**Kick-off: replacement armature for a mains angle grinder**

Repair shops replace burnt-out armatures in 100 to 125 mm angle grinders. They want one wound armature, complete with its cooling fan, ready for their own bearings, pinion and nut. We plan 200,000 a year. It is a middle-priced spare: cost matters, because a dear one makes the repair pointless.

**Fits into** (mm from the threaded tip)
- Nut M6 x 1. Pinion bored 6.35 H7, from 8.5 to 21.5.
- Bearing 629 (9 x 26 x 8) from 21.5 to 29.5, and 607 (7 x 19 x 6) from 161 to 167, with 3 free behind it.
- Fan chamber, 64 in diameter, from 30 to 50.
- Two-pole stator, bore 32.8, from 66.7 to 121.7. The armature enters commutator first. Anything but its iron must clear the bore by 0.7.
- Two brushes, 8 wide, centred at 149, set for a 22 track and square to the poles.

**Duty**
- 230 V, 50 or 60 Hz, about 700 W in. At least 400 W at the shaft near 20,000 rpm.
- Idles at 30,000 rpm, clockwise seen from the commutator. Must survive 36,000.
- A jammed disc puts 1.5 N m through the shaft.
- Grinding dust, rooms from -20 °C. Winding at most 130 °C at rated load in a 25 °C room.
- At most 5 ohm between opposite bars, cold.

**Safety and running**
- The tool has no earth wire. We need double insulation: behind the winding's own, a second barrier of at least 1 mm of solid insulation before pinion and bearings, and 8 mm through air from live metal to the rear bearing.
- Balance to ISO 21940 G6.3. Brush track true to 0.02 mm on the journals.
- At most 450 g.

We are a small-motor maker with moulding, winding, press, machining, die-casting and heat-treatment shops, and the usual suppliers of wire, magnets, profiles, sintered parts, laminates and resins.

## Design

## What the speed and the missing earth ask for

At 30,000 rpm the core's rim feels about 16,000 g (ω²r = 3142² x 0.016 m/s²), and 1.44 times that at 36,000. Every wire, bar and blade needs a positive hold.

Rated torque is about 450 W / 2094 rad/s = 0.21 N m; a jam is seven times that. The shaft reaches the pinion and both bearings, so it must stay dead if the winding's own insulation fails.

## Sharing out 16 mm of radius

The stator's bore leaves a core of 32 mm, with an air gap of 0.4 mm. From the axis outward:

- shaft 5.5
- insulation 1.25
- yoke 4.05
- slot 4.3
- tooth lip 0.9

At idle the back voltage peaks near 325 V. With 912 conductors at 500 turns a second, that takes 325 / (912 x 500) = 0.71 mWb. Through two yoke sections of 4.05 x 55 mm this is 1.6 T. I estimate 1.8 T at rated load.

| Choice | Taken | Alternative | Why it loses |
|---|---|---|---|
| Second barrier | Sleeve between shaft and core | Core straight on the shaft | One fault in a slot makes pinion and bearings live |
| Commutator | 24 bars, two coils a slot pitch | 12 bars | 325 V over 6 gaps is 54 V each, against 27 V |
| Turns per coil | 19 of 0.28 mm wire | 17 of thicker wire | 4.8 ohm, but 1.8 T at idle and about 2.0 T at load |
| Holding the bars | Dovetail and two rings | Phenolic alone | 24 x 107 N / 2π = 409 N of hoop pull on the 1.2 x 14.7 mm wall under the bars: 23 MPa in a hot, brittle moulding that its press fit stretches too |

The third row costs me the resistance target. A coil holds 19 x 0.186 m of wire, about 1 ohm. Two paths of twelve coils give 6 ohm, and 54 W of copper loss at 3 A, or about 75 W at 120 °C. I keep the iron out of saturation and accept the heat. With 0.31 mm wire the same turns would have 6 x (0.28 / 0.31)² = 4.9 ohm, so a winding trial must show whether the slots take 23% more copper and the rotor then measures under 5 ohm, and the run-up whether the wedges hold it. If not, will the buyer take 6 ohm?

## A stiff shaft inside an insulating sleeve

The shaft is 11 mm thick under the core. One of 10 mm would lose a third of its bending stiffness there. I estimate the first bending speed at 30,400 rpm for the shaft without help, and about 38,000 with stack and impregnated winding. A run-up must prove this.

The sleeve is moulded between shaft and stack, so it fills both. Twelve half-round notches in the core's bore key it outside; three knurled bands, each 10 mm long, key it inside. At 1.5 N m each notch takes 18.5 N over 55 mm: 0.3 MPa in shear. The knurled bands take 273 N on 1,037 mm², 0.3 MPa too. Flanges at both ends shut the stack in, and a dog sets the commutator's angle.

The nut clamps pinion and front bearing against the shaft's shoulder. At 3 kN the pinion's rear face holds about 0.12 x 3000 N x 5 mm = 1.8 N m, and the 4.7 mm undercut sees 173 MPa.

## Keeping copper in place at 36,000 rpm

- **Slots.** 76 wires of 55 mm weigh 2.3 g and pull outward with about 420 N. A wedge 4.8 mm wide holds them under a 1.6 mm mouth. Its legs lap the liner, which gives 2 mm of creepage from wire to core.
- **End turns.** A star at each end keeps them 2 mm off the iron. Cord hooks on its twelve pegs and crosses the coils; resin sets it all. The pegs end at a radius of 15.6 mm.
- **Leads.** They run 30 degrees round the neck under four turns of cord.
- **Bars.** Each weighs about 0.8 g and pulls with 107 N. Both ends have a horn under a ring of 1 x 1.5 mm: 24 x 107 / 2 / 2π / 1.5 = 136 MPa. The ring's laminate is therefore wound with glass.

The hooks sit 67.5 degrees from their coil's axis, so, turning clockwise seen from the commutator, a coil reverses 22.5 degrees before neutral with brushes square to the poles.

## Moving air past a hot winding

The fan is 58 mm across and faces the core, so it draws air over commutator and winding. Its 32 blades are 1.5 mm thick at the root. At 36,000 rpm a blade's inner edge bends with about 14 N mm per mm of length: 6 x 14 / 1.5² = 37 MPa. That edge runs into the disc in a 3 mm radius. I estimate a peak of 62 MPa there, to be proved by spinning.

## Pieces and processes for 200,000 a year

| Piece | Material | Process, and what it asks |
|---|---|---|
| Shaft | Steel C45 | Turned, knurled, induction hardened at pinion seat and front journal, ground; centres and reliefs |
| Sleeve | Melamine | Moulded between shaft and stack, commutator seat turned; a wall that fills |
| 110 laminations | Electrical steel M400-50A, 0.5 mm | Stamped, phosphate film; webs and openings wider than the sheet's thickness |
| End stars | PA6-GF30 | Injection moulded, straight pull |
| Slot liners | PET film, 0.25 mm | Formed hot and trimmed |
| Slot wedges | Phenolic laminate | Channel cut to length; one section |
| Commutator bars | Copper | Drawn profile cut and milled, hook bent; one section |
| Reinforcing rings | Phenolic laminate | Sawn from glass-wound tube |
| Commutator body | Phenolic (bakelite) | Transfer moulded round bars and rings, bore reamed |
| Fan | PA6-GF30 | Injection moulded, straight pull, bore reamed; drafted blades |

Bought: enamelled wire of class 200, 0.7 mm polyester cord, and heat-curing polyester resin.

## From loose sheets to a balanced rotor

1. Stack the sheets, insert the shaft, mould the sleeve and turn its seat.
2. Slide on the stars.
3. Mould the commutator separately, open its hooks, and press it on up to the shoulder, lined up by the dog.
4. Insert liners, wind with two flyers, stake the hooks, slide in the wedges.
5. Lace, bind, trickle in resin and bake. Skim the track on the journals.
6. Press on the fan. Spin, then mill the teeth in two planes. The cuts shown are 0.3 mm deep and 12 mm long, in opposite pairs.

## Check against the brief

| Target | Verdict |
|---|---|
| Bearings, pinion, nut, brushes | Met: journals 9 and 7 mm, seat 6.35 h6, M6, track 22 x 10.8 mm |
| Stator and fan chamber | Fan met: 58 mm, from 31.5 to 49. Pegs clear the bore by 0.8 mm against 0.7, but the star's play and the core's run-out leave 0.025 mm for moulding, so they must be shortened to a radius of 15.5 mm |
| 400 W near 20,000 rpm; idle 30,000 | To be tested; estimate 450 W |
| Survive 36,000 rpm | To be tested: wedges, lacing, rings, blades and bending speed |
| 1.5 N m | Met by sum, 1.8 N m, only if the nut clamps with 3 kN; the tightening torque for that, on greased faces too, must be worked out and go with the rotor |
| Winding at most 130 °C | To be tested; estimate 110 to 122 °C |
| Grinding dust, -20 °C | To be tested; resin coats the wire, but dust can settle between the bars |
| At most 5 ohm | Missed: about 6 |
| 1 mm of solid insulation | Met on a plain shaft: 1.2 mm at the thinnest under core and commutator, beside the dog. The knurls' crests aren't in the model yet; the 1.25 mm under the core lets them rise 0.25 mm at most |
| 8 mm through air | Met at nominal sizes only: the bars stop 0.5 mm behind the brushes, which alone leaves 7.5 mm to the rear bearing; a rim on the commutator body, 0.7 mm over the track, makes the way up, along and down to the bearing 1 + 2.7 + 4.6 = 8.3 mm. The shaft's general tolerance lets its rear shoulder stand 0.5 mm nearer, which leaves 7.8 mm, so that length and the commutator's stop must together stay within 0.3 mm. A sample must show that the rim passes between the brush holders as the armature goes in |
| G6.3 | To be tested on each rotor; limit 0.38 g mm a plane |
| Track true to 0.02 mm | To be tested; drawing limit 0.01 after skimming |
| At most 450 g | Met: about 390 g |
| Cost | Not costed; pieces, winding and balancing must be priced at 200,000 a year before release |

Four weak spots remain. At the limits the commutator's press is only 0.014 mm, and I estimate that heat and speed take up to 0.013 of it; the dog then still keeps its angle, but not its centre, so seat and bore must be narrowed to h6 and H6, for at least 0.028 mm. PET is the first insulation to suffer if the winding runs hotter than estimated; past 130 °C, thicker wire or more air must bring it down. The grinder's rubber rear cup can lower the bending speed into the running range. The run-up must therefore be made in that cup, behind a guard and up to 36,000 rpm, before any rotor is sold. If it whirls, a harder cup must go with it and pass the same run; a shaft 1 mm thicker would thin the yoke to 3.55 mm, and 1.6 x 4.05 / 3.55 = 1.8 T at idle is what I refused 17 turns for. The early reversal suits brushes square to the poles only, so a sample must run in the real housing.

design.py (build123d, millimetres) builds the pieces and their assembly, and ends with product, the parts list, where each made piece names the folder of its shop programs. Its other words: bodies: what moves as one, the first standing still; joins: how the copies of a body hold; order: each copy with the way it comes from, and how far; show: about six seconds of the product at work; stands: false if it is held, hung or bolted down; set: formed after fitting; spins: how it spins; part_of: the larger machine; in_place: wound, tied or threaded where it sits; yearly: how many are made in a year; spec: the ratings, loads, sizes and flows of such a product; tolerances: datums, sizes and fits that matter, by piece.

FILE: design.py
"""Wound armature of a 230 V, 700 W angle grinder: 12 slots, 24 bars, two-pole lap winding.

It idles at 30,000 rpm, and turns about 20,000 at rated load.
Each piece is built about Z, the rotor's axis. A size that ends in _Z counts from the threaded tip.
"""
from functools import cache
from math import asin, cos, degrees, radians, sin, sqrt, tan

from build123d import *


# Shaft
LENGTH, EDGE, TIP_EDGE = 168, 0.5, 0.8
THREAD_D, THREAD_PITCH, THREAD_L = 6, 1, 7  # M6 x 1, for the pinion nut
NECK_D, NECK_L = 4.7, 1.5  # an undercut, so that the nut runs right up to the seat
PINION_D, PINION_Z = 6.35, THREAD_L + NECK_L
FRONT_D, FRONT_Z = 9, 22  # bearing 629, 9 x 26 x 8
SHOULDER_Z = FRONT_Z + 7.5  # the bearing stands 0.5 proud, so that the nut clamps it
REAR_D, REAR_Z, TAIL_D = 7, 161, 9  # bearing 607, 7 x 19 x 6, and the shoulder that it asks for
CORE_SHAFT_D, TAIL_Z, TAIL_TAPER = 11, 132, 2  # thick enough to keep the first bending speed above the idle speed
KNURLS_Z, KNURL_L = (70, 89, 108), 10  # bands that key the sleeve
RELIEF_W, RELIEF_DEPTH, CENTRE_D = 0.9, 0.2, 2  # grinding reliefs and centre holes
FAN_PRESS, COMM_PRESS, PLAY = 0.09, 0.05, 0.1  # interferences, and play of what slides into place

# Fan
FAN_Z, FAN_D, FAN_RIM = 31.5, 58, 3
FAN_WEB, FAN_BORE = 4, 11.5  # the disc thickens toward the hub, against the blades' pull at speed
FAN_SEAT_D = FAN_BORE + FAN_PRESS  # also the front bearing's shoulder, 11 at least
HUB_D, HUB_TIP_D, HUB_L, HUB_ROOT = 15, 14, 17.5, 2
BLADES, BLADE_T, BLADE_ROOT, BLADE_SUNK, BLADE_LEAN, DRAFT = 32, 1.5, 0.5, 0.1, 20, 1.5
BLADE_R, BLADE_W, BLADE_H, BLADE_OUTER_H, BLADE_LAND = 28.5, 10.5, 12, 8.5, 1.2
BLADE_TOE = 3  # a blade's inner edge, which pulls hardest at speed, runs into the disc in this radius

# Core
SLOTS, SHEETS, SHEET_T = 12, 110, 0.5
CORE_D, CORE_Z, CORE_L = 32, 66.7, SHEETS * SHEET_T
CORE_END_Z, SLOT_PITCH = CORE_Z + CORE_L, 360 / SLOTS
SLOT_MOUTH, SLOT_TOP = 1.6, 15.1
SLOT_FLOOR, SLOT_CORNER, TOOTH_W, CORNER = 10.8, 0.6, 2.4, 0.25  # the yoke carries 1.6 T at idle speed
CORE_BORE, NOTCH_D = 13.5, 1  # a half-round notch under each tooth hands the torque to the sleeve
BALANCE_DEPTH, BALANCE_R, BALANCE_SHEETS = 0.3, 16.5, 24
BALANCE_CUTS = {4: -120, 82: -150}  # first sheet and angle; each rotor's own unbalance decides place and depth
CUT = {first + k: angle for first, angle in BALANCE_CUTS.items() for k in range(BALANCE_SHEETS)}

# Insulation
SLEEVE_Z, SLEEVE_END_Z, COLLAR_D = FAN_Z + HUB_L, REAR_Z - EDGE, 13.8
FLANGE_D, KEY_W, KEY_R = 15, 2, 8.3  # a flange at each face of the stack carries a star, and two keys line that up with the slots
SEAT_D, SEAT_LEAD = 11.5, 1  # of the commutator
DOG_W, DOG_L = 2, 2  # a dog on the sleeve's shoulder times the commutator to the slots
STAR_T, STAR_HUB_R, ARM_R, STAR_CLEAR = 2, 9.5, 14.3, 0.1  # the star's windows stand back from the slots' walls
PEG_W, PEG_R, PEG_END = 0.9, 15.6, 3
PEG_ROOT, PEG_GAP = 13, 1  # a peg stands off the core, and the cord drops in behind it from outside
LINER_T, LINER_TOP = 0.25, 14.7
WEDGE_T = 0.5
LEG_R = 13.35  # the wedge's legs lap the liner, for 2 mm of creepage from wire to core
WEDGE_R, SLOT_L, WEDGE_L = SLOT_TOP - WEDGE_T, CORE_L + 2 * STAR_T, CORE_L + 2 * PEG_END

# Commutator; places along it count from the noses of the hooks
BARS, COMM_D, COMM_Z, SKIM = 24, 22, 137.7, 0.2  # the track is skimmed true, and so lies a step below the hooks' land
BAR_PITCH, BAR_ARC, BAR_R = 360 / BARS, 12.5, COMM_D / 2 + SKIM
BAR_START, TRACK_START, BAR_END = 1.1, 5, 15.8  # the bars stop 0.5 behind the brushes, to stay away from the rear bearing
HOOK_ARC, HOOK_T, HOOK_STRIP, HOOK_TURN = 7.5, 0.8, 5.5, 185
BODY_NOSE, BODY_END, BODY_R, BODY_DRAFT = -1.5, 19.2, 10.15, 0.14
RIM_R = 11.7  # a rim behind the bars makes the way through air to the rear bearing 8 at least, and must pass between the brush holders
HEAD_R, WAIST_R, WAIST_W, FOOT_TOP, FOOT_R, FOOT_W = 10.1, 9.6, 0.7, 9.1, 6.95, 1.2  # the bar's dovetail
HORN_R, RING_T, RING_W = 9, 1, 1.5  # a groove in each end of the bars takes a ring, which goes round the horns of their feet
GROOVE_W, GROOVE_L = RING_T + PLAY / 2, RING_W + EDGE
RINGS_AT = BAR_START + GROOVE_L - RING_W, BAR_END - GROOVE_L

# Winding
WIRE_D, TURNS, SPAN = 0.28, 19, 5  # slot 1 to slot 6
BRUSH_ANGLE, ADVANCE = 90, 22.5  # the grinder's brushes stand square to its poles, and a coil reverses a bar and a half before neutral
TIMING = BRUSH_ANGLE - ADVANCE  # from a coil to its hooks; the rotor turns clockwise, seen from the commutator
BIGHT = 0.25  # a staked hook squeezes its wire to this
NOSE_ANGLE, BIGHT_R = SPAN * SLOT_PITCH / 2, BIGHT / 2 + HOOK_T
FIRST_BAR = NOSE_ANGLE + TIMING - BAR_PITCH
FLOOR_R, LAYER_R, FILM, SIDE_GAP, BUNDLE_ARC, STRANDS = 11.3, 12.95, 0.05, 0.15, 14.5, 3  # a bundle needs 1.6 mm2 square to its run
DOME_R, NOSE_END, NOSE_R = 13.3, 10.9, 7.7  # the end turns fill a dome about the middle of the core's face
TUCK, TUCK_RADII = 3.65, (9.85, 10.9, 13.3)  # the coils leave the slots inward, under the legs of the wedges
END_TURN = [(4.6, 7.9, 10.3, 2), (5.5, 7.1, 9.7, 19), (6.5, 7, 9.4, 38), (7.5, 7, 9.1, 55), (8.5, 7, 8.7, 68), (9.5, 7, 8.2, NOSE_ANGLE)]  # beyond the core, inner radii of both layers, angle from the slot
LEAD_R, LEAD_RISE, LEAD_GAP_R, LEAD_SPREAD = 7.4, 3.2, 10.6, 1.7  # along the neck, then up into the gap between two hooks
LEAD_WRAP = 30  # round the neck, under the binding
CORD_D, CORD_BEND, CORD_GAP = 0.7, 0.5, 0.1
NET_FOOT, FRONT_CROWN, REAR_CROWN = 23, 57, 45  # latitudes of the lacing on the dome
NET_LIFTS = [0.3, 0, 0, 0, 0, 0, 0, 0.5, 1, 1, 1, 1, 1, 1, 0.8]  # in cords: a pass goes out under the others, and comes back over them
BINDING_TURNS, BINDING_PITCH, BINDING_R, BINDING_END_R = 4, 0.72, 8.3, 7.9
BINDING_ANGLE, CORD_END_R, CORD_END_L = -120, 10, 1.5  # the cord's end lies up the leads

AXIS_HEIGHT, POSE = FAN_D / 2, -6.5


def polar(r, angle, z=0):
    return Vector(r * cos(radians(angle)), r * sin(radians(angle)), z)


def slot_angle(r, lining):
    """From the middle of a slot to its wall."""
    return SLOT_PITCH / 2 - degrees(asin((TOOTH_W / 2 + lining) / r))


def slot_room(top, lining=0):
    """A slot between two parallel-sided teeth, out to the radius top."""
    lean, floor, a = radians(SLOT_PITCH / 2), SLOT_FLOOR + lining, slot_angle(top, lining)
    floor_y = floor * tan(lean) - (TOOTH_W / 2 + lining) / cos(lean)
    with BuildSketch() as room:
        with BuildLine():
            Polyline(polar(top, a), (floor, floor_y), (floor, -floor_y), polar(top, -a))
            CenterArc((0, 0), top, -a, 2 * a)
        make_face()
        fillet(room.vertices().group_by(Axis.X)[0], max(SLOT_CORNER - lining, CORNER))
    return room.sketch


def lamination_slot():
    """The slot with its mouth, which runs out past the rim."""
    room = slot_room(SLOT_TOP)
    with BuildSketch() as slot:
        add(room)
        with Locations((CORE_D / 2, 0)):
            Rectangle(CORE_D - 2 * WEDGE_R, SLOT_MOUTH)
        fillet([v for v in slot.vertices() if WEDGE_R < v.X < SLOT_TOP], CORNER)
    return slot.sketch


def core_bore():
    with BuildSketch() as bore:
        Circle(CORE_BORE / 2)
        with PolarLocations(CORE_BORE / 2, SLOTS, SLOT_PITCH / 2):
            Circle(NOTCH_D / 2)
        fillet([v for v in bore.vertices() if abs(Vector(v).length - CORE_BORE / 2) < 0.01], CORNER)
    return bore.sketch


def balanced_rim():
    """Each balancing cut skims four teeth."""
    # The rotor as drawn has no unbalance to take out, so an equal cut lies opposite
    with BuildSketch() as rim:
        Circle(CORE_D / 2)
        for side in (-1, 1):
            with Locations((side * (CORE_D / 2 - BALANCE_DEPTH - BALANCE_R), 0)):
                Circle(BALANCE_R, mode=Mode.INTERSECT)
    return rim.sketch


@cache
def make_shaft():
    steps = [(THREAD_D, 0, PINION_Z), (PINION_D, PINION_Z + EDGE, FRONT_Z), (FRONT_D, FRONT_Z, SHOULDER_Z), (FAN_SEAT_D, SHOULDER_Z, SLEEVE_Z),
             (CORE_SHAFT_D, SLEEVE_Z + EDGE, TAIL_Z), (TAIL_D, TAIL_Z + TAIL_TAPER, REAR_Z), (REAR_D, REAR_Z, LENGTH)]
    with BuildPart() as shaft:
        with BuildSketch(Plane.XZ) as half:
            Polygon((0, 0), *[(d / 2, z) for d, *ends in steps for z in ends], (0, LENGTH), align=None)
            corner = lambda d, z: half.vertices().sort_by_distance((d / 2, z))[0]
            chamfer([corner(THREAD_D, 0), corner(REAR_D, LENGTH)], TIP_EDGE)
            chamfer(corner(FRONT_D, FRONT_Z), EDGE)
            chamfer(corner(FAN_SEAT_D, SHOULDER_Z), EDGE / 2)
            fillet(corner(PINION_D, FRONT_Z), EDGE)
            with Locations((NECK_D / 2, THREAD_L)):
                RectangleRounded(THREAD_D, NECK_L, EDGE, align=Align.MIN, mode=Mode.SUBTRACT)
            with Locations((FRONT_D / 2, SHOULDER_Z - RELIEF_W / 2), (REAR_D / 2, REAR_Z + RELIEF_W / 2)):
                Rectangle(2 * RELIEF_DEPTH, RELIEF_W, mode=Mode.SUBTRACT)
        revolve(axis=Axis.Z)
        with Locations(Location(), Location((0, 0, LENGTH), (180, 0, 0))):
            Cone(CENTRE_D / 2, 0, CENTRE_D / 2 / tan(radians(30)), align=(Align.CENTER, Align.CENTER, Align.MIN), mode=Mode.SUBTRACT)
    return shaft.part


@cache
def make_lamination():
    slot, bore = lamination_slot(), core_bore()
    with BuildPart() as sheet:
        with BuildSketch():
            Circle(CORE_D / 2)
            add(bore, mode=Mode.SUBTRACT)
            with PolarLocations(0, SLOTS):
                add(slot, mode=Mode.SUBTRACT)
        extrude(amount=SHEET_T)
    return sheet.part


def make_balanced_lamination():
    plain, rim = make_lamination(), balanced_rim()
    with BuildPart() as sheet:
        add(plain)
        extrude(rim, SHEET_T, (0, 0, 1), mode=Mode.INTERSECT)
    return sheet.part


def make_sleeve():
    """The second insulation, moulded between shaft and core. Its flanges shut the stack in and carry the stars; its tail seats the commutator."""
    collar, seat, relief = COLLAR_D / 2, (SEAT_D + COMM_PRESS) / 2, (SEAT_D - PLAY) / 2
    front, rear, shoulder, end = (z - SLEEVE_Z for z in (CORE_Z, CORE_END_Z, COMM_Z + BODY_NOSE, SLEEVE_END_Z))
    shaft, bore, land = make_shaft(), core_bore(), shoulder + DOG_L + EDGE
    with BuildPart() as sleeve:
        with BuildSketch(Plane.XZ):
            Polygon((0, 0), (collar - EDGE / 2, 0), (collar, EDGE), (collar, front), (0, front), align=None)
            Polygon((0, rear), (collar, rear), (collar, shoulder - EDGE), (collar - EDGE / 2, shoulder), (relief, shoulder), (relief, land),
                    (seat, land + EDGE), (seat, end - SEAT_LEAD), (seat - EDGE / 2, end), (0, end), align=None)
        revolve(axis=Axis.Z)
        with BuildSketch(Plane.XY.offset(front - STAR_T), Plane.XY.offset(rear)):
            Circle(FLANGE_D / 2)
            Rectangle(KEY_W, 2 * KEY_R)
        extrude(amount=STAR_T)
        with Locations((0, 0, shoulder)):
            Box(DOG_W - PLAY, collar - EDGE, DOG_L - PLAY, align=(Align.CENTER, Align.MIN, Align.MIN))
        with BuildSketch(Plane.XY.offset(front)):
            add(bore)
        extrude(amount=CORE_L)
        with Locations((0, 0, -SLEEVE_Z)):
            add(shaft, mode=Mode.SUBTRACT)
    return sleeve.part


def make_end_star():
    """Keeps the end turns off the core; each arm ends in an open peg for the lacing."""
    window = slot_room(CORE_D / 2, -STAR_CLEAR)
    with BuildPart() as star:
        with BuildSketch():
            Circle(ARM_R)
            with PolarLocations(0, SLOTS):
                add(window, mode=Mode.SUBTRACT)
        extrude(amount=STAR_T)
        with BuildSketch(Plane.XY.offset(PEG_GAP)):
            Circle(STAR_HUB_R)
            with PolarLocations((PEG_ROOT + PEG_R) / 2, SLOTS, SLOT_PITCH / 2):
                RectangleRounded(PEG_R - PEG_ROOT, PEG_W, CORNER)
        extrude(amount=PEG_END - PEG_GAP)
        with BuildSketch():
            Circle((FLANGE_D + PLAY) / 2)
            RectangleRounded(KEY_W + PLAY, 2 * KEY_R + EDGE, CORNER)
        extrude(amount=PEG_END, mode=Mode.SUBTRACT)
    return star.part


def make_slot_liner():
    outside, inside = slot_room(SLOT_TOP), slot_room(CORE_D / 2, LINER_T)
    with BuildPart() as liner:
        with BuildSketch():
            add(outside)
            add(inside, mode=Mode.SUBTRACT)
            split(bisect_by=Plane.YZ.offset(LINER_TOP), keep=Keep.BOTTOM)
        extrude(amount=SLOT_L)
    return liner.part


@cache
def make_slot_wedge():
    outside, inside = slot_room(SLOT_TOP, LINER_T + PLAY), slot_room(WEDGE_R, LINER_T + PLAY + WEDGE_T)
    with BuildPart() as wedge:
        with BuildSketch():
            add(outside)
            add(inside, mode=Mode.SUBTRACT)
            split(bisect_by=Plane.YZ.offset(LEG_R))
        extrude(amount=WEDGE_L)
    return wedge.part


def bar_section():
    with BuildSketch() as section:
        with BuildLine():
            Polyline(polar(BAR_R, BAR_ARC / 2), polar(HEAD_R, BAR_ARC / 2), (WAIST_R, WAIST_W / 2), (FOOT_TOP, FOOT_W / 2), (FOOT_R, FOOT_W / 2), (FOOT_R, 0))
            mirror(about=Plane.XZ)
            CenterArc((0, 0), BAR_R, -BAR_ARC / 2, BAR_ARC)
        make_face()
    return section.sketch


@cache
def make_commutator_bar(hook_turn=HOOK_TURN):
    """Its foot reaches under both rings. The tang is folded over the wire, until its tip lies on the bar."""
    section, middle, bend_r = bar_section(), BAR_R - HOOK_T / 2, BIGHT_R - HOOK_T / 2
    with BuildPart() as bar:
        with BuildSketch(Plane.XY.offset(BAR_START)):
            add(section)
        extrude(amount=BAR_END - BAR_START, dir=(0, 0, 1))
        with BuildSketch(Plane.YZ):
            with Locations((HORN_R, BAR_START), (HORN_R, BAR_END - GROOVE_L)):
                Rectangle(GROOVE_W, GROOVE_L, align=Align.MIN)
            with Locations((COMM_D / 2, TRACK_START)):
                Rectangle(2 * SKIM, BAR_END, align=Align.MIN)
        revolve(axis=Axis.Z, mode=Mode.SUBTRACT)
        with BuildSketch(Plane.XZ.rotated((0, 0, -HOOK_ARC / 2))):
            with BuildLine():
                run = Line((middle, BAR_START), (middle, BIGHT_R))
                if hook_turn:
                    run = JernArc(run @ 1, run % 1, bend_r, hook_turn)
                Line(run @ 1, run @ 1 + (run % 1) * (HOOK_STRIP - radians(hook_turn) * bend_r))
            trace(line_width=HOOK_T)
        revolve(axis=Axis.Z, revolution_arc=HOOK_ARC)
    return bar.part


@cache
def make_reinforcing_ring():
    """Holds the bars inward at speed, by the horns of their feet."""
    with BuildPart() as ring:
        with BuildSketch():
            Circle(HORN_R + RING_T)
            Circle(HORN_R, mode=Mode.SUBTRACT)
        extrude(amount=RING_W)
    return ring.part


def make_commutator_body():
    """Moulded round bars and rings. Between the bars it stays below the brush track; its nose lies under the leads, and is slotted for the dog."""
    # The mould's blades between the bars draw out past the straight tangs, and the skimming tool runs out up the rim's slope
    bore, bar, ring = SEAT_D / 2, make_commutator_bar(), make_reinforcing_ring()
    with BuildPart() as body:
        with BuildSketch(Plane.XZ):
            Polygon((bore, BODY_NOSE + EDGE), (bore + EDGE, BODY_NOSE), (COLLAR_D / 2, BODY_NOSE), (BODY_R, BAR_START),
                    (BODY_R + BODY_DRAFT, BAR_END), (COMM_D / 2, BAR_END), (RIM_R, BAR_END + RIM_R - COMM_D / 2),
                    (RIM_R - BODY_DRAFT, BODY_END), (bore, BODY_END), align=None)
        revolve(axis=Axis.Z)
        with Locations((0, 0, BODY_NOSE)):
            Box(DOG_W, BODY_R, DOG_L, align=(Align.CENTER, Align.MIN, Align.MIN), mode=Mode.SUBTRACT)
        with PolarLocations(0, BARS, FIRST_BAR):
            add(bar, mode=Mode.SUBTRACT)
        with Locations([(0, 0, z) for z in RINGS_AT]):
            add(ring, mode=Mode.SUBTRACT)
    return body.part


def make_fan():
    rim, hub, slope = FAN_D / 2, HUB_D / 2, tan(radians(DRAFT))
    rise = (FAN_WEB - FAN_RIM) / (rim - hub) * BLADE_W * cos(radians(BLADE_LEAN))
    heel = Vector(-BLADE_W, rise)
    toe = heel + heel.normalized() * (BLADE_TOE + EDGE)
    with BuildPart() as blade:  # from its outer edge inward, up the disc
        with BuildSketch(Plane.YZ) as section:
            Trapezoid(BLADE_T, BLADE_H, 90 - DRAFT, align=(Align.CENTER, Align.MIN))
            Rectangle(2 * BLADE_T, FAN_RIM, align=(Align.CENTER, Align.MAX))
            fillet(section.vertices().sort_by_distance((0, 0))[:2], BLADE_ROOT)
        extrude(amount=BLADE_W + 2 * BLADE_TOE, dir=(-BLADE_W, 0, rise))
        with BuildSketch(Plane.XZ) as side:
            Polygon((0, 0), (-EDGE, BLADE_OUTER_H), (BLADE_LAND - BLADE_W, BLADE_H), (BLADE_H * slope - BLADE_W, BLADE_H), heel, toe, (toe.X, 0), heel / 2, align=None)
            fillet(side.vertices().sort_by_distance(heel)[0], BLADE_TOE)
        extrude(amount=BLADE_T, both=True, mode=Mode.INTERSECT)
    with BuildPart() as fan:
        with BuildSketch(Plane.XZ) as half:
            Polygon((FAN_BORE / 2, 0), (rim - FAN_RIM * slope, 0), (rim, FAN_RIM), (hub, FAN_WEB),
                    (HUB_TIP_D / 2, HUB_L), (FAN_BORE / 2 + EDGE / 2, HUB_L), (FAN_BORE / 2, HUB_L - EDGE), align=None)
            fillet(half.vertices().sort_by_distance((hub, FAN_WEB))[0], HUB_ROOT)
        revolve(axis=Axis.Z)
        with PolarLocations(BLADE_R, BLADES), Locations(Location((0, 0, FAN_RIM - BLADE_SUNK), (0, 0, BLADE_LEAN))):
            add(blade.part)
    return fan.part


def bundle(z, inner, outer, inner_angles, outer_angles):
    # A coil's turns are drawn as one bundle with strands on top
    (a, b), (c, d) = inner_angles, outer_angles
    top = [polar(outer - WIRE_D / 3 * (1 - k % 2), c + (d - c) * k / (2 * STRANDS), z) for k in range(2 * STRANDS + 1)]
    sides = Polyline(top[-1], polar(inner, b, z), polar(inner, a, z), top[0])
    return Face(Wire([*sides.edges(), *[ThreePointArc(top[k:k + 3]).edge() for k in range(0, 2 * STRANDS, 2)]]))


def strand(path, d):
    with BuildPart() as swept:
        with BuildSketch(Plane(path @ 0, z_dir=path % 0)):
            Circle(d / 2)
        sweep(path=path)
    return swept.part


def lead(nose, way):
    """From a coil's nose round the neck to the middle of a hook, where the next coil's lead meets it."""
    start, gap, hook_r = nose + way * BAR_PITCH / 4, nose + TIMING, BAR_R + BIGHT / 2
    beside, hook_z = gap + way * LEAD_SPREAD, COMM_Z + BIGHT_R - CORE_Z - CORE_L / 2
    first, last = CORE_L / 2 + NOSE_END, hook_z - LEAD_RISE
    neck = [polar(LEAD_R, start + k * LEAD_WRAP, first + k * (last - first)) for k in (0, 1 / 3, 2 / 3, 1)]
    return strand(FilletPolyline(*neck, polar(LEAD_GAP_R, beside, hook_z), polar(hook_r, beside, hook_z), polar(hook_r, gap + way * BAR_PITCH / 2, hook_z), radius=WIRE_D), WIRE_D)


def in_slot(slot, side, r, lining):
    """The angles between which a bundle lies, on one side of a slot (1 or -1)."""
    return sorted((slot + side * SIDE_GAP, slot + side * slot_angle(r, lining + FILM)))


def coil_sides(z, side, far=0):
    """A bundle in the top of the first slot, and one in the bottom of the slot at the angle far."""
    layers = (0, LAYER_R, WEDGE_R - FILM, LINER_T + PLAY + WEDGE_T), (far, FLOOR_R, LAYER_R - 2 * FILM, LINER_T)
    return [bundle(z, inner, outer, *[in_slot(slot, side, r, lining) for r in (inner, outer - WIRE_D)]) for slot, inner, outer, lining in layers]

def make_coil(side):
    """Lies in the top of one slot and the bottom of the sixth, on one side of each, and joins two neighbouring bars."""
    # All coils are drawn alike; flyers lay the first ones at the bottom of both their slots, and the last at the top
    face, middle, far = CORE_L / 2, side * BAR_PITCH / 2, 2 * NOSE_ANGLE
    fanned = lambda angle, arc=BUNDLE_ARC: 2 * [(middle + angle - arc / 2, middle + angle + arc / 2)]
    upper, lower = ([section] for section in coil_sides(face + STAR_T, side, far))
    inner, between, outer = TUCK_RADII
    upper.append(bundle(face + TUCK, between, outer, *2 * [in_slot(0, side, outer, LINER_T + PLAY + WEDGE_T)]))
    lower.append(bundle(face + TUCK, inner, between - 2 * FILM, *fanned(far)))
    for beyond, inner, between, angle in END_TURN:
        outer = sqrt(DOME_R ** 2 - beyond ** 2)
        upper.append(bundle(face + beyond, between, outer, *fanned(angle)))
        lower.append(bundle(face + beyond, inner, between - 2 * FILM, *fanned(far - angle)))
    nose = [bundle(face + z, inner - FILM, r, *fanned(NOSE_ANGLE, BUNDLE_ARC + 2 * SIDE_GAP)) for z, r in ((beyond, outer + 2 * FILM), (NOSE_END, NOSE_R))]
    leads = [lead(middle + NOSE_ANGLE, way) for way in (-1, 1)]
    with BuildPart() as coil:
        for sections in (upper, lower):
            extrude(sections[0], face + STAR_T, (0, 0, -1))
            loft(sections[:3], ruled=True)
            loft(sections[2:])
        loft(nose)
        mirror(about=Plane.XY)
        add(leads)
    return coil.part

def make_impregnation():
    """Trickled resin sets the wires to each other, to the liner and to the wedge."""
    # Only what fills a slot is drawn; it also wets the end turns, the cord and the stars
    room, wedge, bundles = slot_room(SLOT_TOP, LINER_T), make_slot_wedge(), coil_sides(0, -1) + coil_sides(0, 1)
    with BuildPart() as resin:
        with BuildSketch():
            add(room)
            add(bundles, mode=Mode.SUBTRACT)
            split(bisect_by=Plane.YZ.offset(LINER_TOP), keep=Keep.BOTTOM)
        extrude(amount=SLOT_L)
        add(wedge, mode=Mode.SUBTRACT)
    return resin.part


def make_lacing(crown):
    """One cord turns round a peg, runs over the coils to the fifth peg on, and so meets all twelve."""
    r, span, dome = ARM_R + CORD_D / 2, 2 * NOSE_ANGLE, DOME_R + CORD_D / 2
    aside, behind = degrees((PEG_W + CORD_D) / 2 / r), PEG_GAP - (CORD_D + CORD_GAP) / 2
    on_dome = lambda latitude, angle: polar(dome * cos(radians(latitude)), angle, dome * sin(radians(latitude)))
    arch = ThreePointArc(on_dome(NET_FOOT, 3 * aside), on_dome(crown, NOSE_ANGLE), on_dome(NET_FOOT, span - 3 * aside))
    over = [(arch @ (k / (len(NET_LIFTS) - 1))) * (1 + lift * (CORD_D + CORD_GAP) / dome) for k, lift in enumerate(NET_LIFTS)]
    at_peg = lambda peg, way: [polar(r * cos(radians(aside)), peg, behind), polar(r, peg + way * aside, behind), polar(r, peg + way * aside, PEG_END + CORD_D)]
    one_pass = FilletPolyline(*at_peg(0, 1), *over, *at_peg(span, -1)[::-1], radius=CORD_BEND).order_edges()
    edges = [edge.rotate(Axis.Z, SLOT_PITCH / 2 + k * span) for k in range(SLOTS) for edge in one_pass]
    return strand(Wire(edges[:-1]), CORD_D)


def make_neck_binding():
    """Close turns of cord that tie the leads down, six arcs to a turn."""
    steps = 6 * BINDING_TURNS
    corners = [polar((BINDING_R + (BINDING_END_R - BINDING_R) * k / steps) / cos(radians(30)), 60 * k, BINDING_PITCH * k / 6) for k in range(steps + 1)]
    turns = FilletPolyline((corners[0] + corners[1]) / 2, *corners[1:-1], (corners[-2] + corners[-1]) / 2, radius=BINDING_END_R - CORD_GAP)
    end = TangentArc(turns @ 1, polar(CORD_END_R, SLOT_PITCH / 2, (turns @ 1).Z + CORD_END_L), tangent=turns % 1)
    return strand(Wire([*turns.edges(), end.edge()]), CORD_D)


if __name__ == "__main__":
    at = lambda z, angle=0: Location((0, 0, AXIS_HEIGHT), (0, 90, 0)) * Location((0, 0, z), (0, 0, POSE + angle))
    front, rear = at(CORE_Z) * Rot(X=180), at(CORE_END_Z)
    balanced, star, liner, wedge = make_balanced_lamination(), make_end_star(), make_slot_liner(), make_slot_wedge()
    first_coil, second_coil, resin = make_coil(-1), make_coil(1), make_impregnation()
    assembly = Compound(children=[
        at(0) * make_shaft(),  # Shaft-1
        at(SLEEVE_Z) * make_sleeve(),  # Sleeve-1
        *[at(CORE_Z + k * SHEET_T) * make_lamination() for k in range(SHEETS) if k not in CUT],  # Lamination
        *[at(CORE_Z + k * SHEET_T, angle) * balanced for k, angle in CUT.items()],  # Balanced lamination
        *[end * star for end in (front, rear)],  # End star
        *[at(CORE_Z - STAR_T, k * SLOT_PITCH) * liner for k in range(SLOTS)],  # Slot liner
        *[at(CORE_Z - PEG_END, k * SLOT_PITCH) * wedge for k in range(SLOTS)],  # Slot wedge
        at(COMM_Z) * make_commutator_body(),  # Commutator body-1
        *[at(COMM_Z + z) * make_reinforcing_ring() for z in RINGS_AT],  # Reinforcing ring
        *[at(COMM_Z, FIRST_BAR + k * BAR_PITCH) * make_commutator_bar() for k in range(BARS)],  # Commutator bar
        *[at(CORE_Z + CORE_L / 2, k * SLOT_PITCH) * first_coil for k in range(SLOTS)],  # First coil
        *[at(CORE_Z + CORE_L / 2, k * SLOT_PITCH) * second_coil for k in range(SLOTS)],  # Second coil
        front * make_lacing(FRONT_CROWN),  # Front lacing-1
        rear * make_lacing(REAR_CROWN),  # Rear lacing-1
        at(CORE_END_Z + NOSE_END, BINDING_ANGLE) * make_neck_binding(),  # Neck binding-1
        *[at(CORE_Z - STAR_T, k * SLOT_PITCH) * resin for k in range(SLOTS)],  # Impregnation
        at(FAN_Z) * make_fan(),  # Fan-1
    ])

FRONT, REAR = [-1, 0, 0], [1, 0, 0]
copies = lambda piece, count: [f"{piece}-{k + 1}" for k in range(count)]
plain, skimmed = iter(copies("Lamination", SHEETS)), iter(copies("Balanced lamination", SHEETS))
stack = [next(skimmed if k in CUT else plain) for k in range(SHEETS)]
stars, liners, wedges = copies("End star", 2), copies("Slot liner", SLOTS), copies("Slot wedge", SLOTS)
bars, rings, fills = copies("Commutator bar", BARS), copies("Reinforcing ring", 2), copies("Impregnation", SLOTS)
coils = [coil for pair in zip(copies("First coil", SLOTS), copies("Second coil", SLOTS)) for coil in pair]
# Only wire, cord and resin are bought. Each flyer winds twelve coils from one length; the cord is braided polyester
wire = {"bought": f"enamelled copper wire {WIRE_D} mm, class 200, {TURNS} turns", "material": "copper", "finish": "#84351c paint", "grams": 1.9}
cord = {"bought": f"polyester lacing cord {CORD_D} mm", "material": "fabric", "finish": "#ecebe4 plastic"}

product = {
    "name": "Angle grinder armature",
    "yearly": 200000,
    "pieces": {
        "Shaft": {"folder": "shaft", "material": "steel C45", "finish": "steel"},
        "Sleeve": {"folder": "sleeve", "material": "melamine", "finish": "#e0e3d6 plastic"},
        "Lamination": {"folder": "lamination", "material": "electrical steel M400-50A", "finish": "steel"},
        "Balanced lamination": {"folder": "balanced_lamination", "material": "electrical steel M400-50A", "finish": "steel"},  # the same sheet, under a balancing cut
        "End star": {"folder": "end_star", "material": "PA6-GF30", "finish": "#eeece4 plastic"},
        "Slot liner": {"folder": "slot_liner", "material": "PET", "finish": "#a8a49c plastic"},
        "Slot wedge": {"folder": "slot_wedge", "material": "phenolic laminate", "finish": "#8f8b84 plastic"},
        "Commutator body": {"folder": "commutator_body", "material": "bakelite", "finish": "#261d1a plastic"},
        "Reinforcing ring": {"folder": "reinforcing_ring", "material": "phenolic laminate", "finish": "#9a8a50 plastic"},  # wound with glass
        "Commutator bar": {"folder": "commutator_bar", "material": "copper", "finish": "copper", "set": True},
        "Fan": {"folder": "fan", "material": "PA6-GF30", "finish": "#ccd8bc plastic"},
        "First coil": wire, "Second coil": wire,
        "Front lacing": cord, "Rear lacing": cord, "Neck binding": cord,
        "Impregnation": {"bought": "polyester trickle resin, class H, heat-curing", "material": "resin", "finish": "#b08a4a plastic"},
    },
    "part_of": "angle grinder", "stands": False,
    "bodies": {"rotor": []},
    "spins": {"axis": REAR, "at": [FRONT_Z, 0, AXIS_HEIGHT]},  # not freely: it runs in the grinder's two bearings, driven by its field
    "joins": [
        *[[piece, "Sleeve-1", "overmould"] for piece in ["Shaft-1", *stack]],
        *[[piece, "Commutator body-1", "overmould"] for piece in bars + rings],
        ["Commutator body-1", "Sleeve-1", "press"],  # on the turned seat, up to the shoulder
        ["Fan-1", "Shaft-1", "press"],
        # The closed lap winding: each coil runs from the hook of one bar to that of the next. Hot staking burns the enamel off and fuses the joint
        *[[bars[(k + step) % BARS], coil, "stake"] for k, coil in enumerate(coils) for step in (0, 1)],
        *[[coil, fills[(k // 2 + step) % SLOTS], "glue"] for k, coil in enumerate(coils) for step in (0, SPAN)],
        *[[piece, fill, "glue"] for pieces in (liners, wedges) for piece, fill in zip(pieces, fills)],
        *[[star, piece, "glue"] for star in stars for piece in ["Sleeve-1", *liners]],  # the resin creeps into these gaps too
        ["Front lacing-1", stars[0], "tie"], ["Rear lacing-1", stars[1], "tie"],
        ["Neck binding-1", coils[0], "tie"],  # round the leads of all the coils
    ],
    "order": [
        *[{"put": [sheet], "from": REAR, "travel": 5} for sheet in stack],  # two blades of the sleeve's mould line up the slots
        {"put": ["Shaft-1"], "from": FRONT, "travel": 110},
        {"put": ["Sleeve-1"], "from": REAR, "travel": 120},  # injected between shaft and stack, not slid on
        {"put": stars[:1], "from": FRONT, "travel": 70},
        {"put": stars[1:], "from": REAR, "travel": 50},
        {"group": "commutator", "steps": [
            {"put": bars},  # stood in a cage
            {"put": rings[:1], "from": FRONT, "travel": 10},
            {"put": rings[1:], "from": REAR, "travel": 5},
            {"put": ["Commutator body-1"], "from": REAR, "travel": 25}]},  # moulded round them, not slid on
        {"put": ["@commutator"], "from": REAR, "travel": 35},  # its tangs are first bent up into open hooks
        {"put": liners, "from": FRONT, "travel": 65},
        *[{"put": [coils[k], coils[k + SLOTS]], "in_place": "wound"} for k in range(SLOTS)],  # two flyers wind opposite coils; then the hooks are staked
        {"put": wedges, "from": FRONT, "travel": 65},
        {"put": ["Front lacing-1", "Rear lacing-1"], "in_place": "tied"},
        {"put": ["Neck binding-1"], "in_place": "wound"},
        {"put": fills, "in_place": "poured"},  # and baked; then the track is skimmed, with the rotor on its journals
        {"put": ["Fan-1"], "from": FRONT, "travel": 50},  # last, the rotor is spun, and its teeth are milled in two planes as measured
    ],
    "show": [{"move": {"spin": -90}, "seconds": 2}, {"move": {"spin": -1080}, "seconds": 4, "steady": True}],
    "tolerances": {
        "Shaft": {"general": "ISO 2768-mK", "datums": [[FRONT_D / 2 + EDGE, 0, SHOULDER_Z], [FRONT_D / 2, 0, FRONT_Z + 4], [REAR_D / 2, 0, REAR_Z + 4]], "features": [
            {"at": [FRONT_D / 2, 0, FRONT_Z + 4], "size": [0, 0.007], "ra": 0.4},  # tight seats for the bearings, which together give the axis
            {"at": [REAR_D / 2, 0, REAR_Z + 4], "size": [0, 0.007], "position": 0.01, "ra": 0.4},
            {"at": [PINION_D / 2, 0, PINION_Z + 4], "size": "h6", "position": 0.01, "ra": 0.8},  # centres a pinion bored H7
            {"at": [FAN_SEAT_D / 2, 0, FAN_Z + 1], "size": "h8", "position": 0.02}]},
        "Fan": {"features": [{"at": [0, 0, HUB_L / 2], "d": FAN_BORE, "size": "H8"}]},
        "Sleeve": {"features": [{"at": [0, 0, COMM_Z + TRACK_START - SLEEVE_Z], "d": SEAT_D + COMM_PRESS, "size": "h7"}]},
        "Commutator body": {"features": [{"at": [0, 0, TRACK_START], "d": SEAT_D, "size": "H7"}]},
    },
    "spec": {"size": [LENGTH, FAN_D, FAN_D], "grams": 390, "mates": [["Shaft-1", "M6"]], "volts": 230, "watts": 700, "rpm": 30000, "celsius": [-20, 120],
             "balance": "ISO 21940 G6.3 in two planes, 0.38 g mm in each", "runout": {"brush track": 0.01, "core": 0.05}},  # of the finished rotor, on its journals
}
